We need a wall-mounted follower for mine hoists: a unit that stays on the running rope and checks it magnetically for broken wires, wear and rust. We sell rope-inspection gear from a catalogue to mines and service firms, whose crews still check by hand with the hoist stopped. Plan for 120 a year. It's a premium product, so reliability comes before price, but it has to be repairable on site with ordinary tools.

The rope is 44 mm, six strands, running at up to 15 m/s. Some customers have 40 mm, some 48 mm. It climbs toward the wall at 35° and passes about 1.3 m out from it, where we get 1,300 mm of clear rope to work on. As it winds across the drum it wanders 500 mm to each side and 150 mm up and down, and it whips by about 15 mm each way at 2 Hz. No two sites match, so the working height must be settable over 200 mm and then hold with 500 N pressing down. People will also lean on the thing: allow 150 N sideways at any point. One person must be able to put it on an endless rope, take it off and park it. Two people carry it up the ladders, so keep it under 35 kg. Our cabinet gives it 12 V and 3 W, no more. The measuring parts need IP67, and the site runs from -20 to 50 °C.

We're a small machine and sheet-metal shop with one welder. There's no money for moulds or casting patterns at this volume; one simple die is the most I'd sign for.

---

**What the rope asks for**

1. The unit has to follow sideways, up and down, and in slope, at 15 m/s, without scuffing the rope. A whip of 15 mm at 2 Hz needs 0.015 × (2π × 2)² = 2.4 m/s² of following. Wandering 500 mm sideways on an arm also draws the carriage inward, where the rope is about 80 mm higher, so the lift needed is about 230 mm.

2. There are no motors. The weight of arm and carriage gives 241 N m about the root. Lifting that at 20°/s takes 241 × 0.35 = 84 W, and the supply is 3 W. The rope must do all the moving at work, so the arm has to be light and nearly balanced.

**Reaching the rope from one wall**

3. I compare a swinging arm with crossed slides. Slides need 1,000 mm of sideways travel, with long guides open to grit. An arm needs two short pivots. The arm wins: 1,160 mm from root pin to rod, swivelling ±30° and pitching ±20°. In the working pose its tip is 1,143 mm out, so it covers 1,143 × sin 30° = 571 mm to each side.

4. The arm is steel tube, 42.4 × 2 mm at the root and 38 × 2.5 mm beyond, where the bending is less. A slit collar clamps the two. A pin in a closed hole sets their angle and keeps the inner tube in if the collar slackens.

5. The swivel is a C45 spindle on two needle bearings, 92 mm between centres. A 150 N push at the carriage's end gives about 250 N m, or 13 kN at the stop lug. The lug sits 23 mm below the lower bearing, which then sees 13.2 × 115/92 = 16.5 kN of its 40 kN static rating.

**Carrying the weight without pressing on the rope**

6. A counterweight loses. The wall plate is 102 mm behind the swivel, and 188 N m on a 100 mm tail would need about 190 kg. Two tension gas springs above the arm pull 507 N each on a 185 mm lever: 2 × 507 × 0.185 = 188 N m. The remaining 53 N m, at 1,004 mm, leaves 53 N on the rope.

7. Cold weakens gas springs. At -20 °C each loses about 14 %, or 69 N, which adds some 25 N to the rope; at 50 °C about 19 N comes off. A nut on the spindle raises the springs' anchor over 24 mm, at about 1 N per millimetre. From its normal place it can take up 16 N of the cold's 25 and 8 N of the heat's 19.

8. The springs lock by thumb screw, so one person can hold the arm at any pitch. With 500 N on the carriage each lock carries about 1,700 N of its 3,000 N in the working pose, and close to 2,000 N with the arm at its lowest. The springs' clamp on the arm rests against a welded ring, which keeps it from sliding toward the wall.

**Staying on a rope that can't be threaded**

9. Everything must go on from the side or above. A roller under the rope would hold best, but it must be opened each time and would catch a loose strand. I use two grooved rollers on top, 646 mm apart, and a sprung pair at each end. The side rollers' 20° vee grooves sit 4 mm above the axis of a 44 mm rope. Each presses with 50 N, so each draws the carriage down with 50 × tan 20° = 18 N, 73 N in all.

10. The carriage is one 9.53 mm aluminium plate, cranked so that its upper half lies on one side of the rope and its lower half on the other. A 150 N side push at the far roller gives 84 N m at the crank, over a section 63 mm high: 88 MPa, against a yield of about 193.

11. A clamped rod joins arm and carriage. It slides 250 mm for height and swivels ±30° in bushes, which keeps the carriage along the rope. The carriage rocks ±15° on a 16 mm pin. Holding 500 N needs 1.7 kN of grip at friction 0.15 on two faces, within reach of one M8 screw.

12. The rod's tilt is set by hand. A diamond-coated shim under a 27 kN screw holds 27,000 × 0.5 × 0.0104 = 140 N m, against a design load of 54.

**Reading the rope**

13. The upper head magnetizes and the lower one reads. Each is a pair of jaws hinged on a spine and latched below. Open at 25°, they leave about 70 mm between the liners. Closed, a 44 mm rope has 11 mm of air all round.

14. Four neodymium blocks on steel back plates magnetize the rope. They also pull each jaw shut, by an estimated 5 N m at most. An M10 wing screw opens both jaws and lets them down slowly, to spare fingers. Seven sensors in the other head surround the rope.

15. An encoder on the upper carrying roller gives 512/(π × 0.072) = 2,260 pulses a metre.

**Cables**

16. A 6 mm cable serves the sensing head and a 4 mm one the encoder. They follow the arm in clips, with a loop at the tip for rocking and swivelling. Each has a spare turn on the carriage plate, drawn out as the rod is raised. Both unplug at the carriage and at the wall.

**Making 120 a year**

- Wall plate, the bracket's plates, carriage plate, covers: laser-cut, bent where needed. The bracket is welded first, then both bearing seats are bored in one pass.
- Spindle, axles, rollers, spacers, the clamp's stop ring: turned from bar, which for the spindle is bought quenched and tempered. Both seats and the groove of a roller are cut in one chucking.
- Clamps, rocker block, spines: milled aluminium.
- Four jaws: one aluminium extrusion, sawn and milled. This is the one die.
- Sensor carriers: printed nylon, so no mould.
- Bought: gas springs, bearings, bushes, encoder, magnets, sensors, index plunger, screws.

**Assembly and service**

1. Fix the wall plate to four M12 anchors; bolt on the bracket with its spindle fitted.
2. Pin on the arm, then the locked gas springs, the rod's boss and the rod.
3. Build rollers and heads on the bench and mount them on the carriage plate.
4. Pin the carriage to the rod and lower it onto the rope with jaws and side rollers open.
5. Latch the heads, set the height, unlock the springs, trim the balance, plug in.

A roller comes off its axle with one nut or screw. A head comes off with two M10 screws, once the reading head's cable is unplugged. Keys and spanners do for both. The swivel's needle bearings are pressed in with a stepped mandrel, which is no ordinary tool, so it must be supplied with their spares.

**Check against the brief**

- Sideways 500 mm: met, 571 mm; still 555 mm with the arm 7° lower.
- Up and down 150 mm: met. The carriage's 15° of rocking allows 1,206 × sin 15° = 312 mm of lift against the 230 needed.
- Whip: to be tested. (53 + 73) N on about 28 kg, the arm's inertia as felt at the rope, gives 4.5 m/s² against 2.4; warm springs and seal drag reduce it. With no roller underneath, a harder whip can lift the carriage, by about 11 mm until the latched jaws' liners meet the rope; whether they can hold it there has to be tested before release.
- Ropes of 40 to 48 mm: 40 and 44 mm met, as the side rollers grip from 40 mm up; 48 mm to be tested. It would fill the groove's 24 mm radius with nothing to spare, so units for that rope get carrying rollers of their own, grooved to 0.55 × 48 = 26.4 mm radius and otherwise the same. The end bars and heads are realigned for each size.
- 15 m/s: 3,980 rpm on the carrying rollers and 5,610 on the side rollers. Heating, and slip of the encoder roller on a greasy rope, to be tested.
- 1,300 mm of rope: met in the working pose, 1,144 mm with the side rollers at the far end of their swing. Following the rope 500 mm aside also shifts the carriage about 140 mm up along it, so the room there must be checked on site.
- Height 200 mm: met, 250 mm.
- 500 N downward: met by these sums, and to be tested. With a 1.5 mm wall the inner arm tube would reach about 199 MPa of 235, which is little reserve; its 2.5 mm wall gives 199 × (38⁴ − 35⁴)/(38⁴ − 33⁴) = 129 MPa. The outer tube bears more at the springs' clamp, 566 mm out: about (241 × 640/1,206 + 500 × 0.577)/2.45 = 170 MPa of 235. With the arm at its lowest, locks of 2,000 N would have hardly any reserve, so they are rated for 1.5 × 2,000 = 3,000 N. Nor would the springs' clamp by friction alone: the ring takes its pull of about 5 kN on a 3 mm weld, at 5,000/(133 × 2.1) = 18 MPa. With the springs' anchor fully raised, the spindle's 17.6 mm neck bears (241 + 500 × 1.143) × 45/221 = 165 N m, or 308 MPa, about the yield of plain C45; quenched and tempered, it yields at about 430.
- 150 N sideways: met at the swivel stop and carriage crank; other joints to be tested.
- One person, endless rope: to be tested. The jaws, locks and wing screw allow it, but each sprung pair has to be turned open by hand while its end goes on or off.
- Parking: missed. A plunger pins the arm 25° aside, only 483 mm at the tip, inside the rope's full wander. The arm must also be locked low, and the clearance checked on site. The swivel's stop must open and the plunger's hole must move, so that the arm is pinned 60° aside instead, 1,160 × cos 30° × sin 60° = 870 mm at the tip when locked low; the carriage's room there has to be worked out.
- Under 35 kg: estimated at 25.9 kg, perhaps 30 with full heads and rollers; to be weighed.
- 12 V, 3 W: met, 0.20 A × 12 V = 2.4 W.
- IP67, and -20 to 50 °C: gaskets and sealed plugs are provided; to be tested.
- Broken wires, wear and rust: not shown. What the heads can find through 11 mm of air at 15 m/s has to be tested before release, on rope with known flaws.
- Price: not costed. Nor are the hours that 120 a year ask of the shop and its one welder; they have to be worked out.
- Known weakness: nothing breaks away if a birdcaged strand reaches the liners. The side rollers catch it first, so they and the heads must open together, the carriage lift off the rope and the hoist be stopped, with tethers against falling parts; what lifts the carriage, and the pull that trips it, have to be worked out and tested.

**Not yet fit to hang by a running rope**

The changes that parking and birdcaged strands ask for are not yet in the model that follows, and hold up its release. The tests above hold it up too, except that on 48 mm rope, which holds up only sales for that rope.

design.py (build123d, millimetres) builds the pieces and their assembly, and ends with product, the parts list, where each made piece names the folder of its shop programs. Its other words: bodies: what moves as one, the first standing still; joins: how the copies of a body hold; joints: a tree, each at 0 in the pose drawn; holds_by: the pair that keeps a setting, or hand, or load; stops: copies that meet at the end of a range; loops: pins that close a linkage; followers: pushed along until they touch; springs: their two ends; cables: drawn only; order: each copy with the way it comes from, and how far; show: about six seconds of the product at work; stands: false if it is held, hung or bolted down; mounted: what a wall, door or bench holds; part_of: the larger machine; yearly: how many are made in a year; spec: the ratings, loads, sizes and flows of such a product; drives: what moves each axis; tools: tool points with their payload. Part 1 of 5:

FILE: design.py
"""Wall-mounted follower for the magnetic inspection of an inclined mine-hoist rope.

A balanced arm swings on a wall bracket and holds a carriage that rides on the running rope. The upper head magnetizes
the rope, the lower one reads the field that flaws disturb. No axis has a motor: the rope moves them all.
"""

import math
from collections import namedtuple

from build123d import *


# ---------------------------------------------------------------- axes
PIVOT_Z = 623  # the arm's pin above the rope's lower end
ARM_DROP = 10  # degrees below level
ARM_LENGTH = 1160  # from the arm's pin to the rod
TILT_BACK = 45  # from the rod to the tilt screw
ROD_LEAN = 8.5  # degrees off plumb
ROCKER_UP, ROCKER_OUT = 179, 37  # the rocker pin above the arm's tip, and beside the rod
ROPE_SLOPE = 35
SWIVEL, PITCH, TILT, TWIST, ROCK = 30, 20, 25, 30, 15  # degrees to each side
ROD_DROP, ROD_RISE = 55, 195  # at its lowest the rod still keeps the magnetizer and its knob off the arm, however the carriage rocks and twists
JAW_SWING, LATCH_SWING = 25, 110
PARKED = 25  # degrees of swivel, away from the rope, at which the arm is pinned

# ---------------------------------------------------------------- stock and standards
# Stops and thin sections bear a hand's 200 N at the rod, or 150 N at the carriage's ends, within 0.6 of yield.
# The rope shakes everything: each screw and nut without a nylon insert is set with medium thread-locking compound
SHEET_05, SHEET_3, SHEET_35, SHEET_5, SHEET_8, SHEET_10, SHEET_12 = 0.46, 3.04, 3.42, 4.76, 7.94, 9.53, 12.7
COARSE = {3: 0.5, 4: 0.7, 5: 0.8, 6: 1, 8: 1.25, 10: 1.5, 12: 1.75, 16: 2}  # ISO 261 pitches
CLEAR = {3: 3.4, 4: 4.5, 5: 5.5, 6: 6.6, 8: 9, 10: 11, 12: 14, 16: 16.5}  # clearance holes
CAP_HEAD = {3: (5.5, 2.5), 4: (7, 3), 5: (8.5, 4), 6: (10, 5), 8: (13, 6), 10: (16, 8)}  # ISO 4762: head, key
NUT = {6: 10, 10: 16, 12: 18, 16: 24, 20: 30}  # across flats
WASHER = {4: (4.3, 9, 0.8), 5: (5.3, 10, 1), 6: (6.4, 12, 1.6), 8: (8.4, 16, 1.6), 10: (10.5, 20, 2), 12: (13, 24, 2.5), 16: (17, 30, 3)}  # ISO 7089
WIDE_WASHER = {8: (8.4, 24, 2), 12: (13, 37, 3)}  # ISO 7093
SMALL_WASHER = (5.3, 9, 1)  # ISO 7092, M5
THICK_WASHER = (6.4, 17, 3)  # DIN 6340, M6
THIN_NUT_16, THIN_NUT_20, NUT_16, NUT_12 = 8, 10, 14.8, 10.8  # heights
RIVET_NUT_D, RIVET_NUT_HOLE, RIVET_NUT_BODY, RIVET_NUT_NECK, RIVET_NUT_HEAD = 4, 6, 5.9, 4.7, 9
RIVET_NUT_HT, RIVET_NUT_L, RIVET_NUT_TL = 1, 11, 4.5  # head, whole length and thread
BONDED_SEAL = (4.1, 7.2, 1)  # M4
Bearing = namedtuple("Bearing", "bore outer wide")
CARRYING_BEARING, SIDE_BEARING = Bearing(20, 47, 14), Bearing(12, 32, 10)  # 6204-2RSL/C3, 6201-2RSL/C3
SWIVEL_CUP, SWIVEL_RACE = Bearing(30, 37, 24), Bearing(25, 30, 26)  # HK3024-2RS needle bearing on an inner ring: 40 kN static, against 17 with a hand on the stop and 9 parked
Bush = namedtuple("Bush", "bore outer long flange wall")
YOKE_BUSH, BOSS_BUSH = Bush(12, 14, 7, 20, 1), Bush(25, 28, 11.5, 35, 1.5)  # ISO 3547
ROOT_BUSH = ROCKER_BUSH = Bush(16, 18, 12, 24, 1)  # a hand against the swivel's stop gives 150 MPa at the root pair's edges, of 250
BEND_ROOM = 0.2  # a bush's flange is bent on a radius of up to one wall; its seat's chamfer is so much larger
Clip = namedtuple("Clip", "groove slot thick lug back hole gap")
BOSS_CLIP, ROCKER_CLIP = Clip(23.9, 1.3, 1.2, 4.4, 3, 2, 4.2), Clip(15.2, 1.1, 1, 3.7, 2.2, 1.7, 3.3)  # DIN 471, 25 and 16
CARRYING_CLIP, SIDE_CLIP = Clip(49.5, 1.85, 1.75, 6.4, 4.4, 2.5, 7.3), Clip(33.7, 1.3, 1.2, 5.4, 3.2, 2.5, 6.6)  # DIN 472, 47 and 32
Shoulder = namedtuple("Shoulder", "d long m thread neck neck_long head high key")
ROOT_PIN = Shoulder(16, 45, 12, 18, 9.6, 4, 24, 10, 8)  # ISO 7379
YOKE_PIN = Shoulder(12, 50, 10, 16, 7.9, 3, 18, 8, 6)
STRUT_PIN = Shoulder(8, 12, 6, 11, 4.6, 2.6, 13, 5.5, 4)
SPRING_POST = Shoulder(6, 12, 5, 9.5, 3.9, 2.4, 10, 4.5, 3)
LATCH_PIN = Shoulder(5, 6, 4, 8, 3, 2, 9, 4, 2.5)
CATCH_PIN = LATCH_PIN._replace(long=10)
RUNNING = 0.04  # comes off a shaft that turns in a bush
SLIP = 0.01  # comes off a shaft under a bearing's standing ring
PRESS = 0.02  # comes off the seat of a bearing's outer ring: N7
DOWEL_PRESS = 0.03  # comes off a dowel's hole in aluminium
LEAD_IN, WIDE_LEAD_IN = 0.5, 1
HEX_CORNERS = 1.2  # clears a hexagon's corners, in widths across its flats
RUBBER, SQUEEZED = 1, 0.8  # gasket sheet, and the rebate that it fills
STOP_LAND, STOP_RELIEF = 0.4, 0.6  # the outer share of a stop's flat that bears, and how far the rest falls back

# ---------------------------------------------------------------- wall unit
WALL_X, BRACKET_Z = 102, PIVOT_Z + 100  # the wall plate's face from the swivel axis; its middle
WALL_W, WALL_H, WALL_T, PAD, PAD_T = 216, 200, SHEET_8, 44, SHEET_3
WALL_CLIPS = ((-88, -13), (88, -13))  # for the black cable, and behind the bracket for the grey one
WALL_WINDOW = (84, 140, 12)  # behind the bracket
ANCHOR_OUT = 44  # how far the M12 studs stand out of the plate
BACK_W = 96
BACK_WINDOW, BACK_WINDOW_Z = (68, 20, 6), 65  # behind the ribs' flanges
BRACKET_SCREW_Y, BRACKET_SCREW_Z = 33, 86
RIB_Z, RIB_W, RIB_TIP_W, RIB_TIP, RIB_TIP_R, RIB_BEND, RIB_TOP = 44, 90, 64, 40, 28, 6, 98
TUBE_D, TUBE_BORE, TUBE_L, TUBE_FOOT = 45, 35, 144, 32  # its foot above the arm's pin
TUBE_MOUTH, TUBE_RECESS, MOUTH_D, TUBE_RELIEF = 20, 8, 37.4, 40  # both seats are bored in one pass, and a stepped mandrel presses each cup in so far from its end
THRUST_WASHER = (34, 42, 1.5)  # lies in the tube's top, and bears the weight
LUG_W, LUG_T, LUG_SEAT, LUG_SHANK, LUG_SHANK_L, LUG_AT, LUG_Z = 16, 6.5, 14.5, 14, 16, 135, 41  # the swivel's stop
LUG_PLAY = 0.4  # under the roof of its notch, which keeps the spindle from lifting
FOOT_D, FOOT_Z, TONGUE, TONGUE_HEEL, TONGUE_R = 36, 27, 26, 21, 3.5
RING_NOSE = 29  # bears on a swivel bearing's inner ring only
SEAT_LAND = 4  # each seat runs on so far behind its cup, round a collar of the sleeve
STACK_PLAY = 0.5  # comes off the sleeve between the inner rings, so that the circlip always finds its groove
WAIST, WAIST_RAMP, DUST_CAP_D, DUST_CAP_T, DUST_CAP_L = 23, 4, 41.6, 3, 4
PARK_AT, PARK_BOSS, PARK_HORN, PARK_GUIDE, PARK_HOLE = 50, 25, 20, 10.1, 10.5  # behind the tube an index plunger passes the tube's wall, which guides its pin, into the spindle's foot
PLUNGER_D, PLUNGER_PITCH, PLUNGER_THREAD, PLUNGER_AF, PLUNGER_HEX = 16, 1.5, 26, 19, 8
PLUNGER_PIN, PLUNGER_TRAVEL, PLUNGER_KNOB, PLUNGER_KNOB_H = 10, 12, 31, 29
SPIGOT_D, SPIGOT_PITCH, SPIGOT_L, SPIGOT_NECK, SPIGOT_NECK_L, SPIGOT_FLAT, FLAT_L = 20, 1.5, 50, 17.6, 3, 8.7, 34  # the spindle's threaded top
TRIM = 8  # the trim nut above the tube. From 0 to 24 it lifts the struts' anchor, and takes 1 N a millimetre off the rope
HUB_D, HUB_FILLET, CROSS_W, CROSS_H = 38, 5, 26, 22
CROSS_KEY, CROSS_KEY_L, KEYWAY_IN, KEYWAY_OUT, KEYWAY_L = 6, 20, 3.5, 2.8, 43.5  # DIN 6885: two keys hold the cross head with 70 N m, against 59 with a hand on the arm and only one strut locked
STRUT_FACE = 36  # half the width of the blocks that the struts are pinned to

BACK_X = WALL_X - SHEET_5
ANCHORS = [(a * (WALL_W - PAD) / 2, b * (WALL_H - PAD) / 2) for a in (-1, 1) for b in (-1, 1)]
BRACKET_SCREWS = [(a * BRACKET_SCREW_Y, b * BRACKET_SCREW_Z) for a in (-1, 1) for b in (-1, 1)]
LOWER_RING_Z = TUBE_FOOT + TUBE_MOUTH
TUBE_TOP = TUBE_FOOT + TUBE_L
SPINDLE_TOP = TUBE_TOP + SPIGOT_L
CROSS_LOW = TUBE_TOP + TRIM + THIN_NUT_20
STRUT_TOP = CROSS_LOW + CROSS_H / 2
UPPER_RING_Z = TUBE_TOP - TUBE_RECESS - SWIVEL_CUP.wide
LOWER_RACE_Z, UPPER_RACE_Z = (z - (SWIVEL_RACE.wide - SWIVEL_CUP.wide) / 2 for z in (LOWER_RING_Z, UPPER_RING_Z))
SWIVEL_CLIP_Z = UPPER_RACE_Z + SWIVEL_RACE.wide + DUST_CAP_L  # the circlip keeps both inner rings, the sleeve between them and the spacer on the spindle's shoulder
THRUST_Z = SWIVEL_CLIP_Z - DUST_CAP_T - THRUST_WASHER[2]
PARK_Z = BRACKET_Z - RIB_Z - SHEET_5 - PARK_BOSS / 2 - PIVOT_Z  # its boss is welded to the tube and under the lower rib
PARK_FACE = TUBE_D / 2 + LEAD_IN + PLUNGER_THREAD

# ---------------------------------------------------------------- arm
OUTER_D, OUTER_WALL, INNER_D, INNER_WALL = 42.4, 2, 38, 2.5  # seamless drawn tube to EN 10305-1, within 0.15 inside and out; bare where they overlap, they have 0.1 to 0.7 of play
FORK_NOSE, FORK_BACK, FORK_FLOOR, PLUG_L = 14, 38, 15, 12
FORK_D, FORK_H, FORK_FLARE = 49, 43, 16  # it swells sideways to its cheeks
FORK_HOLLOW, KNUCKLE_HOLLOW = (32, 27), (28, 19)  # in the plugs: diameter and depth
FORK_SLOT = TONGUE + 2 * ROOT_BUSH.wall + 0.2
COLLAR_AT, COLLAR_L, COLLAR_H, COLLAR_CORNER, COLLAR_BORE = 720, 34, 54, 12, 42.5
EAR_OUT, EAR_H, EAR_SCREW, COLLAR_SLIT = 42, 32, 34, 8  # the loosest pair of tubes takes up 5 of the slit
OVERLAP, TUBE_SLIT_L, TUBE_SLIT_W = 100, 80, 4.2  # of the two tubes behind the collar's middle; the outer tube's slit
KEY_D, KEY_L, KEY_HOLE, KEY_END = 6, 40, 6.2, 18  # a pin through the inner tube stands in a closed hole of the outer one: it clocks the tilt axis, and keeps the tube in if the collar is slack
KEY_AT = COLLAR_AT - OVERLAP + KEY_END
SADDLE_AT, SADDLE_L, SADDLE_TOP, CAP_H, SPLIT, SADDLE_SCREW, STRUT_LOW = 575, 32, 44, 26, 0.75, 29, 33
SADDLE_BAR, SADDLE_STEP = 22, 24  # its top is a narrower bar
SADDLE_STOP = (OUTER_D + 0.2, 52, 8)  # bore, outside and length of a ring welded to the arm: the locked struts pull the saddle against it, toward the wall, with up to 5 kN
KNUCKLE_D, KNUCKLE_BACK, KNUCKLE_NOSE, KNUCKLE_TAPER, LAP = 44, 27, 18, 10, 15
TILT_THREAD, TILT_DRILLED = 15.2, 17.5  # the tilt screw comes from the far side, into a blind hole
TILT_SHIM = (11, 28, 0.2)  # bore, outside and thickness of the friction shim in the half lap
INNER_L = ARM_LENGTH - TILT_BACK - KNUCKLE_BACK - COLLAR_AT + OVERLAP
STRUT_D, STRUT_BODY, STRUT_ROD, STRUT_SHORT, STRUT_STROKE = 22, 365, 10, 560, 150
EYE_D, EYE_T, EYE_NECK, EYE_END, EYE_SOCKET = 20, 8, 20, 36, 13
RELEASE_AT, RELEASE_D, RELEASE_OUT = 28, 10, 15  # the thumb screw that works a strut's locking valve
STRUT_Y = STRUT_FACE + WASHER[6][2] + STRUT_PIN.long / 2 - 0.2
OUTER_CLIPS, INNER_CLIPS = (121, 445, 529), (983,)  # cable clips, from the arm's pin

# ---------------------------------------------------------------- rod
BOSS_D, BOSS_LOW, BOSS_TOP, BOSS_TONGUE = 44, -20, 14, 20
OIL_SCREW_AT, OIL_SCREW_SEAT = 245, 21.2  # degrees round the boss; the screw plugs an oil hole
LOOP_CLIP_AT, LOOP_CLIP_Z, LOOP_CLIP_LEAN = 185, 4, 25  # on a like seat, a clip holds the foot of the cables' loop
TWIST_PIN_D, TWIST_PIN_L, TWIST_PIN_R, TWIST_PIN_AT, TWIST_SLOT_W, TWIST_SLOT_DEEP = 6, 30, 21, 10, 9, 4.5  # the twist's stop
ROD_D, ROD_L, ROD_BORE, ROD_IN = 20, 530, 20.05, 33
ROD_WALL = 3
GRIP_W, GRIP_BACK, GRIP_EAR, GRIP_LOW, GRIP_R, GRIP_SCREW = 38, 17, 32, -53, 4, (22, -37)
SLEEVE_TOP, SHIM, SLIT, SAW_D = 24, 1, 2, 80
SLIT_SHORT, CROSS_CUT, CROSS_CUT_DOWN = 27.5, 1.5, 6.5  # the saw's axis stops so far down that the journal stays whole, and a cross-cut frees the clamp's far half
BLOCK_T, BLOCK_R, BLOCK_TOP, BLOCK_SIDE = 30, 18, 39, 16
HEEL_ENDS, HEEL_NECK, HEEL_ROOT, HEEL_R, HEEL_STEP = (16, -42), 24, 12, 7, 11.5  # the block's heel, which meets the plate's crank at each end of the rocking
CROSS_PIN_D = 6
BLOCK_POCKET, BLOCK_POCKET_AT, BLOCK_POCKET_DEEP = (62, 16, 7), (17.5, 27), 24  # in its far face
HEX_BAR, STUD_L, ROCKER_END = 27, 29, 2.5  # of the rocker pin and the carrying axles
BOSS_MID = (BOSS_LOW + BOSS_TOP) / 2
GRIP_TOP = BOSS_LOW - BOSS_BUSH.wall - 0.2
BOSS_CLIP_Z = BOSS_TOP + BOSS_BUSH.wall + SHIM
ROD_TOP = ROCKER_UP - BLOCK_R + ROD_IN
ROD_STOP_Z = SLEEVE_TOP + ROD_DROP + CROSS_PIN_D / 2  # a pin that comes down on the sleeve
TWIST_PIN_LOW = GRIP_TOP - TWIST_SLOT_DEEP + 1

# ---------------------------------------------------------------- carriage: x up the rope, z square to it, from the rocker pin
ROPE_D, ROPE_Y, ROPE_Z, STRAND_D, ROPE_FROM, ROPE_L = 44, 60, -77, 15, -897, 1700
ROPE_TRAVEL = (-ROPE_L, 250)
PLATE_T, PLATE_OFF, PLATE_BEND = SHEET_10, 79, 15  # each half's inner face from the rope; inner radius of the bends
PLATE_TOP, WEB_X, WEB_LOW, END_LOW, FLANGE_L, HEAD_NOTCH, NOTCH_PLAY = 30, -34, -33, -17.5, 154, -35, 5
BARS = (485, -545)  # the yokes' pivots
ROLLERS, ROLLER_Z = (200, -446), -19
HEAD_X = 326  # to each side of the pin
BUSH_AT, BUSH_D, BUSH_BORE, BUSH_FLANGE = (131, -15), 16, 11, 28  # the encoder lead's way through the plate
SPARE_HOLE, SPARE_HOLE_D, SPARE_SCREW = (-208, -9), 12, (12, 20)  # the screw plugs a spare tapped hole
FRONT_CLIP = (38, -23)
SPARE_CLIPS = ((-202, 5), (112, 13))  # hold the spare turn of the black cable behind the lower half, and of the grey one behind the upper half
BLACK_TURN, GREY_TURN = (34, 29), (38, 24)  # half their length and height
EDGE_CLIPS = ((20, 0), (-70, 1), (-212, 1))  # along the top edge, on the upper (0) or lower (1) half
BAR_T, BAR_IN, BAR_OUT, BAR_LOW, BAR_TAPER, BAR_END, BAR_SCREW_Y, BAR_SCREW_Z = 22, 67, 82, -17, 45, 19, 40, 5
BAR_HOLE, BAR_RECESS, BAR_RECESS_DEEP = 10, 22, 9.5  # each bar shifts 2 mm every way on its screws, to line up with the carrying rollers
BAR_POCKET, BAR_POCKET_AT, BAR_POCKET_DEEP = (16, 30, 7), (18.5, 11), 17  # under the plate's end
BAR_SPARE_Y, BAR_SPARE_D, BAR_SPARE_LOW = -62, 5, 12  # a blind hole in the sloping top
YOKE_R, YOKE_W, YOKE_T = 52, 24, SHEET_12
YOKE_MID, YOKE_STOP_R, YOKE_STOP_HOLE, YOKE_DOWEL, YOKE_DOWEL_OUT = 23.5, 20, 14, (5, 20), 8  # a dowel in a wide hole ends the yoke's swing, to each side of that angle
YOKE_FLOAT, YOKE_STOP_DEEP = 0.3, 6
# A spring of 100 N turns each yoke until both rollers hold the rope in their grooves, with 50 N. They grip ropes from 40 mm and give way to 55
SPRING_WIRE, SPRING_D, SPRING_COILS, SPRING_STRETCH, PLATE_POST_Y, YOKE_POST_Y = 2, 13, 19.25, 16, 58, -20  # the quarter coil crosses its hooks
GROOVE_R = 24  # 0.55 of the rope's diameter; 26.4 on the rollers for a 48 mm rope
VEE_FLANK, VEE_R = 20, 18  # the side rollers' groove lies 4 above the rope's axis, so that its lower flank bears even on a thin rope and as the plate sags, and draws the carriage down with 18 N a roller
CARRYING_D, CARRYING_L, CARRYING_HUB, CARRYING_HUB_L, CARRYING_EDGE = 78, 70, 56, 14, 3
SHIELD_D, SHIELD_T, SHIELD_NOSE = 54, 4, 26.5
AXLE_WAIST = 16  # between the bearings
SIDE_D, SIDE_ROOT, SIDE_L, SIDE_EDGE, SIDE_RISE = 52, 45, 70, 3, 4
ROLLER_WALL, GROOVE_BAND = 3, 13  # the hollow is narrower for so far to each side of the groove
SIDE_HEX, SIDE_NOSE, SIDE_STUD, SIDE_PILOT, GUARD_D, GUARD_T, GUARD_L = 17, 16.5, 12.5, 5, 38, 3, 16
CLIP_LAND = 3  # of the bore, behind a circlip's groove
CENTRING_T, CENTRING_PLAY = 2, 0.5  # a spacer's collars lie in those lands, and keep it in line for the axle
ENCODER_D, ENCODER_W, ENCODER_SEAT, ENCODER_SHOULDER, ENCODER_GAP = 66, 8, 9, 59, 0.5
READER_L, READER_W, READER_T, READER_HOLE, READER_HOLES, READER_NECK = 25, 35, 10, 17, 28, 7
READER_AT, MOUNT_RISER, MOUNT_END, MOUNT_NECK, MOUNT_BEND, MOUNT_T = 195, 70, 128, 20, 7.5, SHEET_5  # the mount, along its line from the roller's axis
MOUNT_SCREWS = ((120, 4.5), (110, -4.5))  # countersunk, and drilled in one jig with the axle's hole: they centre the mount

FRONT_Y, REAR_Y = ROPE_Y - PLATE_OFF, ROPE_Y + PLATE_OFF
CARRYING_ROOT = 2 * (ROLLER_Z - ROPE_Z) - ROPE_D
CARRYING_FOOT = PLATE_OFF - CARRYING_L / 2 - CARRYING_HUB_L  # from the plate
CARRYING_SPAN = CARRYING_HUB_L + CARRYING_L - SHIELD_T  # over both bearings
BAR_TOP = BAR_LOW + YOKE_PIN.long - 2 * YOKE_BUSH.wall - YOKE_FLOAT
YOKE_LOW = BAR_LOW - YOKE_BUSH.wall - WASHER[10][2] - YOKE_T  # the pivot's shoulder stands on a hardened washer
SIDE_OFF = SIDE_ROOT / 2 + VEE_R + (ROPE_D / 2 - VEE_R + SIDE_RISE * math.sin(math.radians(VEE_FLANK))) / math.cos(math.radians(VEE_FLANK))  # from the rope's axis to a side roller's
SIDE_TREAD = 2 * SIDE_OFF - ROPE_D * math.cos(math.radians(VEE_FLANK))  # the diameter that it rolls on
YOKE_TURN = math.degrees(math.acos(SIDE_OFF / YOKE_R))  # on the rope
YOKE_OPEN, YOKE_SHUT = (YOKE_MID - YOKE_TURN + side * 2 * math.degrees(math.asin((YOKE_STOP_HOLE - YOKE_DOWEL[0]) / 4 / YOKE_STOP_R)) for side in (-1, 1))
HOOK_OUT = (8.5, 7)  # where the spring hangs on the plate's post, and on the yoke's
HOOK_ROUND = (SPRING_POST.d + SPRING_WIRE) / 2  # from a post's axis to the middle of the wire behind it
SIDE_DROP = YOKE_LOW - ROPE_Z - SIDE_RISE - SIDE_L / 2  # from the yoke to the roller
READER_R = ENCODER_D / 2 + ENCODER_GAP
MOUNT_H = CARRYING_FOOT + ENCODER_SEAT - (ENCODER_W + READER_T) / 2  # centres the reader on the ring, 4 mm clear of the roller
LAY = (ROLLERS[0] - ROLLERS[1]) / 2

# ---------------------------------------------------------------- heads: x along the rope, y toward the plate, from the rope's axis
HEAD_L, JAW_L, LEAF_L, LUG_L = 140, 134, 111.4, 14
JAW_BORE, JAW_OUT, JAW_LOW, JAW_TOP, JAW_CREASE, JAW_GAP, JAW_SHOULDER, JAW_FOOT = 36, 68, -48, 24, 50, 0.5, 12, 4
JAW_WALL, JAW_SKIN, JAW_LIP, CHAMBER_IN = 4, 3, 8, 18.5
HINGE, HINGE_D, HINGE_HOLE, HINGE_OUT, HINGE_FLAT, HINGE_FLAT_L, HINGE_PLAY = (20, 44), 6, 6.2, 10.5, 2.5, 8, 0.1
# Each hinge pin turns with its jaw. The detector's are braked at both ends, with 1.1 N m in all; an open jaw's weight gives 0.3
FRICTION_WASHER, HINGE_SHIM, DISC_SPRING, DISC_FITTED = (6.4, 12, 1), (6.1, 12, 0.5), (6.2, 12.5, 0.7), 0.8  # the spring is 1.0 high when free
# The rope pulls each magnet jaw shut with 1.3 to 4.9 N m. A wing screw in the spine bears on a finger in each, with 250 N at most: it opens both with 1 N m,
# locks itself wherever it is left, and lets them down slowly. At work it is nipped up against the latched jaws
JACK_D, JACK_L, JACK_SPAN, JACK_H, JACK_BOSS, JACK_WING = 10, 30, 51, 25, (20, 16.5, 12), 5.4  # DIN 316
FINGER_D, FINGER_L, FINGER_X, FINGER_DROP, FINGER_REACH = 5, 30, 3, 7.5, 19  # with the jaw open it lies level: so far under the hinge, and its ball so far in
JACK_LAND, JACK_NOTCH, JACK_WINDOW, JACK_WINDOW_Y = 24, 16, (84, 52, 8), 10  # the spine's solid middle, the fingers' notch in its keel, and the screw's window in the bracket
SPINE_W, SPINE_LOW, SPINE_TOP, LUG_LOW, KEEL_W, KEEL_R = 60, 52.5, 70, 37, 10, 3.3
PORTS, PORT_BOSS, CAP_SEAL_W = ((60.5, 16.5), (62, -42), (13, -41.5), (35, 19.5)), 4.3, 2.2  # the end caps' screws, the last in a boss; the gasket's land
BUFFER_L, BUFFER_W, BUFFER_T, BUFFER_Y, BUFFER_GAP = 60, 4, 2, 13, 1.7  # the latch holds each jaw shut against this rubber
LINER_T, LINER_ARC, LINER_LEAD_IN, LINER_SCREW_X, LINER_SCREWS_AT, LINER_BOSS_R = 3, 176, 2, 45, (50, -38), 42  # no screw lies where a sagging rope would land
HOLD_X, HOLD_Y, HOLD_SEAT = 30, 43, 25.5  # the two screws that hold the sensors in a jaw
MAGNET_L, MAGNET_W, MAGNET_H, MAGNET_X, MAGNET_Z = 50, 11, 40, 37, -1  # two in each jaw face the rope, and give it about 1.3 T
IRON_T, IRON_TOP, IRON_LOW, IRON_END, IRON_BELLY, IRON_BEVEL = SHEET_12, 17, -27, -16, 26, 12  # leads the flux from one magnet to the other
IRON_SCREW_X = 31  # these screws pierce the chamber's wall; their heads are bedded in neutral-cure sealant
CARRIER_L, CARRIER_OUT, FIT = 76, 53.5, 0.5
SENSORS_AT, SENSOR_R, SENSOR_D, SENSOR_L, SOURCE_R, SOURCE_D, SOURCE_L = (38, -11, -59), 43, 6, 24, 48.5, 4, 30  # 18 mm from the rope; with a seventh in the keel they lie 48 to 62 degrees apart
BED_L, KEEL_BED_W, DRAIN_D = 39, 7, 4
WIRE_X, WIRE_HOLE = -20, 8  # each sensor's plug, 6.5 across its corners, passes its way
WIRE_GROOVE_X, WIRE_GROOVE, WIRE_SPUR, WIRE_WAY_AT = -50, 3, 9, 16  # from the upper sensor's bed along the bore, across it, and through a hole into the chamber, potted
BOARD_T, JAW_BOARD_L, JAW_BOARD_W, JAW_BOARD_Z, HUB_BOARD_L, HUB_BOARD_W, HUB_SCREW_X, BOARD_HOLE = 1.6, 112, 40, -12, 82, 29, 36, 3.2
ROOM_L, ROOM_W, ROOM_R, ROOM_FLOOR, POST_D, POST_H, SEAL_W = 94, 31, 4, 55, 7, 2, 4  # the hub board's room in the spine
LID_SCREWS = [(x, y) for x in (-42, 0, 42) for y in (-23.5, 23.5)]
SOCKET_Z, SOCKET_THREAD, SOCKET_WAY = 58.5, 8, 9  # the plug on the socket's lead is 7.5 across its corners
LEAD_X, LEAD_Z, LEAD_DOWN, LEAD_D, GROMMET_D = 30, 60, (-61.3, 44.5), 3.2, 8  # from the spine to each jaw; the lead's small plug, 7 across its corners, passes both holes
ANGLE_W, ANGLE_H, ANGLE_T, ANGLE_R = 100, 50, 4, 5
HANG_X, HANG_Z, HANG_SLOT, HEAD_SCREW_X, HEAD_SCREW_Y, HEAD_SLOT = 58, 11, (6, 30), 61, 17, 16
LATCH_Y, LATCH_STOP, LATCH_HUB, KNOB_R, KNOB_ANGLE, KNOB_D = 14, 23, 9, 58, -40, 25
HOOK_BACK, HOOK_RAMP, HOOK_SEAT = ((35, 65), (37.5, 110), (43, 145)), ((30.6, 90), (33, 120), (39.6, 145)), 0.5  # arcs through (radius, angle)
LATCH_SHIM, WAVE_WASHER = (5.1, 10, 0.2), (5.3, 11, 0.5)  # the wave washer is 2.2 high when free
PLATE_Z, DETECTOR_PLATE, MAGNETIZER_PLATE = -23, (92, 17), (50, 30)  # the blank name plates

CHAMBER_TOP = JAW_TOP - JAW_WALL
SENSOR_SPINE_TOP = SPINE_TOP - SHEET_3
JAW_HEEL = SPINE_LOW - BUFFER_GAP
JACK_SEAT = HINGE[1] - FINGER_DROP + FINGER_D / 2 + JACK_L  # its boss comes down here as the jaws reach their stops
LATCH_SEAT = JAW_LOW - WASHER[4][2]  # each shoulder stands on a steel washer
LATCH_LOW = LATCH_SEAT - WASHER[5][2] - SHEET_35
WAVE_FITTED = LATCH_PIN.long - WASHER[5][2] - SHEET_35 - LATCH_SHIM[2]  # it presses from 0.5 to 2, whatever the stack's scatter
IRON_Y = JAW_OUT - JAW_WALL
CABLE_D, THIN_CABLE_D, TIE_OUT, TIE_W, LEAD_TIE_W = 6, 4, 7, 2.5, 7.6
M12_PLUG, M8_PLUG, M8_THREAD = (15, 44), (10, 33), 6  # straight cable plugs: diameter and length
BUNDLE_D = CABLE_D + THIN_CABLE_D

# ---------------------------------------------------------------- features
X, Y, Z = Vector(1, 0, 0), Vector(0, 1, 0), Vector(0, 0, 1)
UP, DOWN = (Align.CENTER, Align.CENTER, Align.MIN), (Align.CENTER, Align.CENTER, Align.MAX)
Bore = namedtuple("Bore", "at along d depth through tap thread ream sink", defaults=(False, 0, 0, False, 0))
POINT = 0.5 / math.tan(math.radians(59))  # a drill's point, in diameters


def polar(radius, angle, about=(0, 0)):
    return about[0] + radius * math.cos(math.radians(angle)), about[1] + radius * math.sin(math.radians(angle))


def facing(at, way, across=None):
    """A place whose z points that way."""
    return Location(Plane(at, x_dir=across, z_dir=way))


def drilled(at, along, d, depth, through=True, ream=False, sink=0):
    return Bore(Vector(at), Vector(along), d, depth, through, ream=ream, sink=sink)


def tapped(at, along, m, thread, through=False, pitch=None):
    """A blind one is drilled three pitches past its thread."""
    pitch = pitch or COARSE[m]
    return Bore(Vector(at), Vector(along), round(m - pitch + 0.001, 1), thread + (0 if through else 3 * pitch), through, m, thread)


def sunk(at, along, m, depth):
    """For an ISO 10642 head."""
    return drilled(at, along, CLEAR[m], depth, sink=2.24 * m)


def drill(holes):
    """Cuts holes in the piece that is being built."""
    for hole in holes:
        with Locations(facing(hole.at, -hole.along)):
            Cylinder(hole.d / 2, hole.depth, align=DOWN, mode=Mode.SUBTRACT)
            if hole.tap:
                Cylinder(hole.tap / 2, hole.thread, align=DOWN, mode=Mode.SUBTRACT)
            if hole.sink:
                with Locations((0, 0, LEAD_IN)):
                    Cone(0, hole.sink / 2 + LEAD_IN, hole.sink / 2 + LEAD_IN, align=DOWN, mode=Mode.SUBTRACT)
            if not hole.through:
                with Locations((0, 0, -hole.depth)):
                    Cone(0, hole.d / 2, POINT * hole.d, align=DOWN, mode=Mode.SUBTRACT)


def outline(corners):
    """A sketch through corners (x, y), rounded where one is given as (x, y, radius)."""
    points = [c[:2] for c in corners]
    if sum(a[0] * b[1] - a[1] * b[0] for a, b in zip(points, points[1:] + points[:1])) < 0:
        points.reverse()
    with BuildSketch(mode=Mode.PRIVATE) as sketch:
        Polygon(*points, align=None)
        for x, y, radius in (c for c in corners if len(c) == 3):
            fillet(sketch.vertices().sort_by_distance((x, y, 0))[0], radius)
    return sketch.sketch


def turn(section):
    """Revolves a half section (radius, z) into the piece that is being built."""
    revolve(Plane.XZ * (outline(section) if isinstance(section, list) else section), Axis.Z)


def plate(sketch, thick):
    with BuildPart() as piece:
        extrude(sketch, thick, dir=Z)
    return piece.part


def ring(bore, outer, thick):
    with BuildPart() as piece:
        Cylinder(outer / 2, thick, align=UP)
        Cylinder(bore / 2, thick, align=UP, mode=Mode.SUBTRACT)
    return piece.part


def eased_bore(d, low, high, lead_in=LEAD_IN):
    """Half section of a bore through from low to high, with a lead-in at each end."""
    r = d / 2
    return outline([(0, low), (r + lead_in, low), (r, low + lead_in), (r, high - lead_in), (r + lead_in, high), (0, high)])


def bush_chamfer(size):
    return size.wall + BEND_ROOM


def bush_seat(size, low, high):
    """For two flanged bushes."""
    return eased_bore(size.outer, low, high, bush_chamfer(size))


def stop_flats(reach, angles, heights):
    """Corners of a tongue's end whose two flats meet a shoulder, reach from the pin, at the ends of the swing. Each bears only where its lever is long."""
    flats = []
    for angle, z in zip(angles, heights):
        end = ((reach - z * math.sin(math.radians(angle))) / math.cos(math.radians(angle)), z)
        land = tuple(far + STOP_LAND * (near - far) for far, near in zip(end, polar(reach, angle)))
        flats.append([end, land, polar(reach - STOP_RELIEF, angle)])
    return flats[0] + flats[1][::-1]


# ================================================================ wall unit
WALL_PLATE_HOLES = [tapped((*at, WALL_T), -Z, m, WALL_T, through=True) for m, places in ((8, BRACKET_SCREWS), (4, WALL_CLIPS)) for at in places]


def wall_plate_sketch():
    with BuildSketch(mode=Mode.PRIVATE) as sketch:
        RectangleRounded(WALL_W, WALL_H, 3)
        RectangleRounded(*WALL_WINDOW, mode=Mode.SUBTRACT)
        with Locations(*ANCHORS):
            Circle(CLEAR[12] / 2, mode=Mode.SUBTRACT)  # four M12 anchors on 172 x 156
    return sketch.sketch


def make_wall_plate():
    with BuildPart() as piece:
        extrude(wall_plate_sketch(), WALL_T)
        drill(WALL_PLATE_HOLES)
    return piece.part


def make_wall_pad():
    with BuildPart() as piece:
        with BuildSketch():
            RectangleRounded(PAD, PAD, 3)
            Circle(CLEAR[12] / 2, mode=Mode.SUBTRACT)
        extrude(amount=PAD_T)
    return piece.part


def make_back_plate():
    with BuildPart() as piece:
        with BuildSketch():
            RectangleRounded(BACK_W, WALL_H, 3)
            with Locations(*BRACKET_SCREWS):
                Circle(CLEAR[8] / 2, mode=Mode.SUBTRACT)
            with Locations((0, -BACK_WINDOW_Z), (0, BACK_WINDOW_Z)):
                RectangleRounded(*BACK_WINDOW, mode=Mode.SUBTRACT)
        extrude(amount=SHEET_5)
    return piece.part


def make_web():
    with BuildPart() as piece:
        with BuildSketch():
            Rectangle(BACK_X - TUBE_D / 2, 2 * RIB_Z, align=(Align.MIN, Align.CENTER))
        extrude(amount=SHEET_5)
    return piece.part


RIB_BEND_X = BACK_X - SHEET_5 - RIB_BEND


def rib_sketch(end):
    """The rib's plan, as far as end."""
    with BuildSketch(mode=Mode.PRIVATE) as sketch:
        half = [(end, RIB_W / 2), (RIB_BEND_X - 12, RIB_W / 2), (-RIB_TIP, RIB_TIP_W / 2, RIB_TIP_R)]
        add(outline(half + [(c[0], -c[1], *c[2:]) for c in half[::-1]]))
        Circle(TUBE_D / 2 + 0.2, mode=Mode.SUBTRACT)
    return sketch.sketch


def make_rib():
    high, inner = RIB_TOP - RIB_Z, BACK_X - SHEET_5
    with BuildPart() as piece:
        section = outline([(-RIB_TIP, 0), (BACK_X, 0, RIB_BEND + SHEET_5), (BACK_X, high), (inner, high), (inner, SHEET_5, RIB_BEND), (-RIB_TIP, SHEET_5)])
        extrude(Plane.XZ * section, RIB_W / 2, both=True)
        extrude(rib_sketch(BACK_X), high, mode=Mode.INTERSECT)
        drill([drilled((inner, y, BRACKET_SCREW_Z - RIB_Z), X, CLEAR[8], SHEET_5) for y in (-BRACKET_SCREW_Y, BRACKET_SCREW_Y)])
    return piece.part


SWIVEL_SEAT, TUBE_RELIEF_Z = SWIVEL_CUP.outer - PRESS, (TUBE_MOUTH + SWIVEL_CUP.wide + SEAT_LAND, UPPER_RING_Z - TUBE_FOOT - SEAT_LAND)
LUG_WAY, PARK_WAY, PARKED_WAY = (Vector(*polar(1, angle), 0) for angle in (LUG_AT, PARK_AT, PARK_AT - PARKED))
TUBE_PARK_HOLE = drilled(PARK_WAY * TUBE_D / 2 + Z * (PARK_Z - TUBE_FOOT), -PARK_WAY, PARK_GUIDE, (TUBE_D - TUBE_BORE) / 2)


def swivel_notch():
    """The stop lug swings here, and lies flat on a flank at each end."""
    flanks = [[polar(along, LUG_AT + side * SWIVEL, polar(LUG_W / 2, LUG_AT + side * (SWIVEL + 90))) for along in (LUG_W / 2, TUBE_D - LUG_W)] for side in (-1, 1)]
    return outline([*flanks[0], polar(TUBE_D, LUG_AT), *flanks[1][::-1]])


def swivel_mouths():
    """From the tube's foot, and from its top, as far as the seat, as (radius, z)."""
    mouth, recess, seat, floor = MOUTH_D / 2, THRUST_WASHER[1] / 2 + 0.1, SWIVEL_SEAT / 2, THRUST_Z - TUBE_FOOT
    return ([(mouth + LEAD_IN, 0), (mouth, LEAD_IN), (mouth, TUBE_MOUTH - WIDE_LEAD_IN), (seat, TUBE_MOUTH)],
            [(recess + 0.3, TUBE_L), (recess, TUBE_L - 0.3), (recess, floor), (seat + 0.3, floor), (seat, TUBE_L - TUBE_RECESS)])


NOTCH_H = LUG_Z + LUG_W / 2 + LUG_PLAY - TUBE_FOOT


def make_swivel_tube():
    seat, relief, (low, high), (foot, top) = SWIVEL_SEAT / 2, TUBE_RELIEF / 2, TUBE_RELIEF_Z, swivel_mouths()
    with BuildPart() as piece:
        turn([(TUBE_D / 2, TUBE_L), (TUBE_D / 2, 0), *foot, (seat, low), (relief, low), (relief, high), (seat, high), *top[::-1]])
        extrude(swivel_notch(), NOTCH_H, mode=Mode.SUBTRACT)
        drill([TUBE_PARK_HOLE])
    return piece.part


PARK_BOSS_HOLE = tapped((PARK_FACE, 0, 0), -X, PLUNGER_D, PARK_FACE - PARK_HORN, through=True, pitch=PLUNGER_PITCH)


def parking_boss_plan():
    with BuildSketch(mode=Mode.PRIVATE) as sketch:
        with Locations((PARK_HORN, 0)):
            Rectangle(PARK_FACE - PARK_HORN, PARK_BOSS, align=(Align.MIN, Align.CENTER))
        Circle(TUBE_D / 2, mode=Mode.SUBTRACT)
    return sketch.sketch


def make_parking_boss():
    with BuildPart() as piece:
        extrude(parking_boss_plan(), PARK_BOSS / 2, both=True)
        drill([PARK_BOSS_HOLE])
    return piece.part


def make_thrust_washer():
    return ring(*THRUST_WASHER)


def flange_contour(nose, d, thick, long):
    """A disc whose nose bears on a bearing's inner ring."""
    return [(nose / 2, 0), (nose / 2, long - thick), (d / 2, long - thick), (d / 2, long - LEAD_IN), (d / 2 - LEAD_IN, long)]


DUST_CAP_CONTOUR, DUST_CAP_BORE = flange_contour(RING_NOSE, DUST_CAP_D, DUST_CAP_T, DUST_CAP_L), SWIVEL_RACE.bore + 0.2


def make_swivel_spacer():
    with BuildPart() as piece:  # between the thrust washer and the circlip that the spindle hangs by; it also keeps dust out
        turn([(DUST_CAP_BORE / 2, 0), *DUST_CAP_CONTOUR, (DUST_CAP_BORE / 2, DUST_CAP_L)])
    return piece.part


LUG_CONTOUR = [((LUG_SHANK - RUNNING) / 2 - LEAD_IN, -LUG_SHANK_L), ((LUG_SHANK - RUNNING) / 2, LEAD_IN - LUG_SHANK_L), ((LUG_SHANK - RUNNING) / 2, 0)]


def make_swivel_lug():
    with BuildPart() as piece:
        Box(LUG_W, LUG_W, LUG_T, align=UP)
        turn([(0, -LUG_SHANK_L), *LUG_CONTOUR, (0, 0)])
    return piece.part


CENTRE_HOLE = 5
SPINDLE_GROOVE = (SWIVEL_CLIP_Z + BOSS_CLIP.thick, SWIVEL_CLIP_Z + BOSS_CLIP.thick - BOSS_CLIP.slot)
SPINDLE_LUG_HOLE = drilled(LUG_WAY * LUG_SEAT + Z * LUG_Z, -LUG_WAY, LUG_SHANK, LUG_SHANK_L + 0.5, through=False)
SPINDLE_PARK_HOLE = drilled(PARKED_WAY * FOOT_D / 2 + Z * PARK_Z, -PARKED_WAY, PARK_HOLE, FOOT_D / 2 - PARK_FACE + PLUNGER_THREAD + PLUNGER_TRAVEL + 0.5, through=False)
SPINDLE_JOURNAL = SWIVEL_RACE.bore - SLIP


def spindle_waist():
    high, low = UPPER_RACE_Z - SEAT_LAND, LOWER_RACE_Z + SWIVEL_RACE.wide + SEAT_LAND
    return [(SPINDLE_JOURNAL / 2, high), (WAIST / 2, high - WAIST_RAMP), (WAIST / 2, low + WAIST_RAMP), (SPINDLE_JOURNAL / 2, low)]


def spindle_contour():
    """From the top down."""
    seat, spigot, neck, groove = SPINDLE_JOURNAL / 2, SPIGOT_D / 2, SPIGOT_NECK / 2, BOSS_CLIP.groove / 2
    high, low = SPINDLE_GROOVE
    return [(spigot - WIDE_LEAD_IN, SPINDLE_TOP), (spigot, SPINDLE_TOP - WIDE_LEAD_IN), (spigot, TUBE_TOP + SPIGOT_NECK_L), (neck, TUBE_TOP + SPIGOT_NECK_L), (neck, TUBE_TOP),
            (seat - LEAD_IN, TUBE_TOP), (seat, TUBE_TOP - LEAD_IN), (seat, high), (groove, high), (groove, low), (seat, low), *spindle_waist(), (seat, LOWER_RACE_Z), (FOOT_D / 2, LOWER_RACE_Z)]


def spigot_keyway(side):
    """Open at the top: the keys slide here as the cross head is trimmed."""
    with BuildSketch(Plane.XZ.offset(-side * (SPIGOT_D / 2 - KEYWAY_IN)), mode=Mode.PRIVATE) as sketch:
        with Locations((0, SPINDLE_TOP)):
            SlotOverall(2 * KEYWAY_L, CROSS_KEY + RUNNING, rotation=90)
    return sketch.sketch


def tongue_relief():
    """What is cut off the tongue's front; the two flats that are left stop the arm."""
    corners = stop_flats(FORK_FLOOR, (180 + ARM_DROP - PITCH, 180 + ARM_DROP + PITCH), (FOOT_Z, -TONGUE_HEEL - 1))
    return outline([(-FOOT_D, FOOT_Z), (*corners[0], TONGUE_R), *corners[1:], (-FOOT_D, -TONGUE_HEEL - 1)])


def make_spindle():
    with BuildPart() as piece:
        turn([(0, SPINDLE_TOP - CENTRE_HOLE / 2), (CENTRE_HOLE / 2, SPINDLE_TOP), *spindle_contour(), (FOOT_D / 2, -TONGUE_HEEL), (0, -TONGUE_HEEL)])
        with Locations(*[(0, side * (TONGUE + FOOT_D) / 2, FOOT_Z) for side in (-1, 1)]):
            Box(FOOT_D, FOOT_D, FOOT_Z + TONGUE_HEEL, align=DOWN, mode=Mode.SUBTRACT)
        extrude(Plane.XZ * tongue_relief(), TONGUE, both=True, mode=Mode.SUBTRACT)
        with Locations((SPIGOT_FLAT + SPIGOT_D / 2, 0, SPINDLE_TOP)):
            Box(SPIGOT_D, SPIGOT_D, FLAT_L, align=DOWN, mode=Mode.SUBTRACT)  # for the cross-head's set screw
        for side in (-1, 1):
            extrude(spigot_keyway(side), KEYWAY_IN, dir=side * Y, mode=Mode.SUBTRACT)
        with Locations(Rot(0, 0, LUG_AT) * Pos(LUG_SEAT + FOOT_D / 2, 0, TUBE_FOOT)):
            Box(FOOT_D, FOOT_D, TUBE_MOUTH, align=UP, mode=Mode.SUBTRACT)  # seat of the stop lug
        revolve(bush_seat(ROOT_BUSH, -TONGUE / 2, TONGUE / 2), Axis.Y, mode=Mode.SUBTRACT)
        drill([SPINDLE_LUG_HOLE, SPINDLE_PARK_HOLE])
    return piece.part


CROSS_BORE = SPIGOT_D + 0.1
CROSS_HEAD_HOLES = [*[tapped((0, side * STRUT_FACE, CROSS_H / 2), -side * Y, 6, 13) for side in (-1, 1)], tapped((HUB_D / 2, 0, CROSS_H / 2), -X, 6, (HUB_D - SPIGOT_D) / 2 + 1, through=True)]


def cross_head_plan():
    with BuildSketch(mode=Mode.PRIVATE) as sketch:
        RectangleRounded(CROSS_W, 2 * STRUT_FACE, 3)
        Circle(HUB_D / 2)
        fillet(sketch.vertices().filter_by(lambda v: CROSS_W / 4 < abs(v.Y) < HUB_D / 2), HUB_FILLET)
    return sketch.sketch


def make_cross_head():
    with BuildPart() as piece:  # the struts pull it down onto the trim nut
        extrude(cross_head_plan(), CROSS_H)
        revolve(Plane.XZ * eased_bore(CROSS_BORE, 0, CROSS_H), Axis.Z, mode=Mode.SUBTRACT)
        Box(CROSS_KEY, SPIGOT_D + 2 * KEYWAY_OUT, CROSS_H, align=UP, mode=Mode.SUBTRACT)  # both keyways
        drill(CROSS_HEAD_HOLES)
    return piece.part


# ================================================================ arm: x toward the wall
def plug_contour(d, bore, back):
    """A fork's end that is welded into a tube, as (radius, x), from the free end."""
    plug = (bore - 0.2) / 2
    return [(plug - 1, back + PLUG_L), (plug, back + PLUG_L - 1), (plug, back), (d / 2 - 1, back), (d / 2, back - 1)]


ROOT_FORK_HOLE = drilled((0, -ROOT_PIN.long / 2, 0), Y, ROOT_PIN.d, ROOT_PIN.long, ream=True)


def root_fork_contour():
    flare = [(OUTER_D / 2, -FORK_FLOOR - FORK_FLARE), (FORK_D / 2, -FORK_FLOOR - 1), (FORK_D / 2, FORK_NOSE - 2), (FORK_D / 2 - 2, FORK_NOSE)]
    return [(r, -x) for r, x in plug_contour(OUTER_D, OUTER_D - 2 * OUTER_WALL, FORK_BACK)] + flare


def fork_section():
    """Its four flats; two seat the pin's head and washer."""
    with BuildSketch(Plane.YZ, mode=Mode.PRIVATE) as sketch:
        Rectangle(ROOT_PIN.long, FORK_H)
    return sketch.sketch


def make_root_fork():
    with BuildPart() as piece:
        revolve(outline([(-FORK_BACK - PLUG_L, 0), *[(x, r) for r, x in root_fork_contour()], (FORK_NOSE, 0)]), Axis.X)
        cheek = [(-FORK_FLOOR, FORK_SLOT / 2), (FORK_NOSE - WIDE_LEAD_IN, FORK_SLOT / 2), (FORK_NOSE, FORK_SLOT / 2 + WIDE_LEAD_IN)]
        extrude(outline(cheek + [(x, -y) for x, y in cheek[::-1]]), OUTER_D, both=True, mode=Mode.SUBTRACT)
        extrude(fork_section(), FORK_BACK + PLUG_L, both=True, mode=Mode.INTERSECT)
        drill([ROOT_FORK_HOLE, drilled((-FORK_BACK - PLUG_L, 0, 0), X, *FORK_HOLLOW)])
    return piece.part


OUTER_L = COLLAR_AT + COLLAR_L / 2 - FORK_BACK
OUTER_TUBE_HOLES = [*[drilled((FORK_BACK - at, -OUTER_D / 2, 0), Y, RIVET_NUT_HOLE, OUTER_WALL + 0.5) for at in OUTER_CLIPS],
                    drilled((FORK_BACK - KEY_AT, OUTER_D / 2, 0), -Y, KEY_HOLE, OUTER_WALL + 0.5)]
INNER_TUBE_HOLES = [*[drilled((COLLAR_AT - OVERLAP - at, -INNER_D / 2, 0), Y, RIVET_NUT_HOLE, INNER_WALL + 0.5) for at in INNER_CLIPS],
                    drilled((COLLAR_AT - OVERLAP - KEY_AT, INNER_D / 2, 0), -Y, KEY_D, INNER_D)]


def tube(d, wall, long, holes):
    with BuildPart() as piece:
        with BuildSketch(Plane.YZ):
            Circle(d / 2)
            Circle(d / 2 - wall, mode=Mode.SUBTRACT)
        extrude(amount=-long)
        drill(holes)
    return piece.part


def tube_slit():
    """Lets the collar close the outer tube on the inner one."""
    with BuildSketch(Plane.XZ, mode=Mode.PRIVATE) as sketch:
        with Locations((-OUTER_L, 0)):
            SlotOverall(2 * TUBE_SLIT_L, TUBE_SLIT_W)
    return sketch.sketch

def make_outer_tube():
    with BuildPart() as piece:
        add(tube(OUTER_D, OUTER_WALL, OUTER_L, OUTER_TUBE_HOLES))
        extrude(tube_slit(), OUTER_D, dir=Y, mode=Mode.SUBTRACT)
    return piece.part


def make_inner_tube():
    with BuildPart() as piece:
        add(tube(INNER_D, INNER_WALL, INNER_L, INNER_TUBE_HOLES))
        chamfer(piece.edges().filter_by(GeomType.CIRCLE).group_by(SortBy.RADIUS)[-1], WIDE_LEAD_IN)  # a lead-in at one end, the weld's groove at the other
    return piece.part


COLLAR_HOLES = [drilled((0, -EAR_SCREW, EAR_H / 2), -Z, CLEAR[8], EAR_H / 2), tapped((0, -EAR_SCREW, 0), -Z, 8, EAR_H / 2, through=True)]


def collar_sketch():
    """Its far half is round, and bends evenly as it closes."""
    half, corner = COLLAR_H / 2, COLLAR_H / 2 - COLLAR_CORNER
    upper = [(0, half), (-corner, half), (EAR_H / 2 - corner - half, EAR_H / 2, 4), (-EAR_OUT, EAR_H / 2, 1)]
    with BuildSketch(mode=Mode.PRIVATE) as sketch:
        Circle(half)
        Rectangle(half, COLLAR_H, align=(Align.MAX, Align.CENTER), mode=Mode.SUBTRACT)
        add(outline(upper + [(c[0], -c[1], *c[2:]) for c in upper[::-1]]))
    return sketch.sketch


def make_tube_collar():
    with BuildPart() as piece:
        extrude(Plane.YZ * collar_sketch(), COLLAR_L / 2, both=True)
        revolve(Plane.ZX * eased_bore(COLLAR_BORE, -COLLAR_L / 2, COLLAR_L / 2), Axis.X, mode=Mode.SUBTRACT)
        with Locations((0, -EAR_OUT, 0)):
            Box(COLLAR_L, 2 * EAR_OUT, COLLAR_SLIT, mode=Mode.SUBTRACT)
        drill(COLLAR_HOLES)
    return piece.part


SADDLE_HOLES = [hole for side in (-1, 1) for hole in (tapped((0, side * STRUT_FACE, STRUT_LOW), -side * Y, 6, 13), tapped((0, side * SADDLE_SCREW, SPLIT), Z, 6, 13))]
SADDLE_CAP_HOLES = [drilled((0, side * SADDLE_SCREW, -CAP_H), Z, CLEAR[6], CAP_H - SPLIT) for side in (-1, 1)]


def clamp_half(face, back, holes):
    with BuildPart() as piece:
        with BuildSketch(Plane.YZ):
            add(outline([(-STRUT_FACE, face), (STRUT_FACE, face), (STRUT_FACE, back, 2), (-STRUT_FACE, back, 2)]))
            Circle(OUTER_D / 2, mode=Mode.SUBTRACT)
        extrude(amount=SADDLE_L / 2, both=True)
        drill(holes)
    return piece.part


def make_strut_saddle():
    with BuildPart() as piece:
        add(clamp_half(SPLIT, SADDLE_TOP, SADDLE_HOLES))
        with Locations(*[(end * (SADDLE_BAR + SADDLE_L) / 2, 0, SADDLE_STEP) for end in (-1, 1)]):
            Box(SADDLE_L, 2 * STRUT_FACE, SADDLE_TOP, align=UP, mode=Mode.SUBTRACT)
    return piece.part


def make_saddle_cap():
    return clamp_half(-SPLIT, -CAP_H, SADDLE_CAP_HOLES)


def make_saddle_stop():
    return ring(*SADDLE_STOP)


KNUCKLE_HOLE = tapped((0, 0, 0), -Y, 10, TILT_THREAD)._replace(depth=TILT_DRILLED)
KNUCKLE_CLIP_HOLE = tapped((0, -KNUCKLE_D / 2, 0), Y, 4, KNUCKLE_D / 2 - TILT_DRILLED, through=True)


def knuckle_contour():
    return plug_contour(KNUCKLE_D, INNER_D - 2 * INNER_WALL, KNUCKLE_BACK) + [(KNUCKLE_D / 2, -KNUCKLE_NOSE - 1)]


def knuckle_side():
    """Seen along the tilt screw: a round nose that runs out into the barrel."""
    tangent = polar(KNUCKLE_NOSE, 90 + KNUCKLE_TAPER)
    far = polar(2 * KNUCKLE_BACK, KNUCKLE_TAPER, tangent)
    with BuildSketch(mode=Mode.PRIVATE) as sketch:
        with BuildLine():
            ThreePointArc(tangent, (-KNUCKLE_NOSE, 0), (tangent[0], -tangent[1]))
            Polyline((tangent[0], -tangent[1]), (far[0], -far[1]), far, tangent)
        make_face()
    return sketch.sketch


def make_tip_knuckle():
    with BuildPart() as piece:
        revolve(outline([(KNUCKLE_BACK + PLUG_L, 0), *[(x, r) for r, x in knuckle_contour()], (-KNUCKLE_NOSE - 1, 0)]), Axis.X)
        extrude(Plane.XZ * knuckle_side(), KNUCKLE_D, both=True, mode=Mode.INTERSECT)
        with Locations((LAP, -TILT_SHIM[2], 0)):
            Box(2 * KNUCKLE_D, KNUCKLE_D, 2 * KNUCKLE_D, align=(Align.MAX, Align.MIN, Align.CENTER), mode=Mode.SUBTRACT)  # half lap for the boss
        drill([KNUCKLE_HOLE, drilled((KNUCKLE_BACK + PLUG_L, 0, 0), -X, *KNUCKLE_HOLLOW), KNUCKLE_CLIP_HOLE])
    return piece.part


# ================================================================ rod: z up the rod, from the arm's tip
OIL_WAY, LOOP_CLIP_WAY = (Vector(*polar(1, angle), 0) for angle in (OIL_SCREW_AT, LOOP_CLIP_AT))
BOSS_TILT_HOLE = drilled((TILT_BACK, BOSS_TONGUE, 0), -Y, WASHER[10][0], BOSS_TONGUE)
BOSS_OIL_HOLE = tapped(OIL_WAY * OIL_SCREW_SEAT + Z * BOSS_MID, -OIL_WAY, 6, OIL_SCREW_SEAT - BOSS_BUSH.outer / 2 + 1, through=True)
BOSS_LOOP_HOLE = tapped(LOOP_CLIP_WAY * OIL_SCREW_SEAT + Z * LOOP_CLIP_Z, -LOOP_CLIP_WAY, 4, BOSS_OIL_HOLE.thread, through=True)
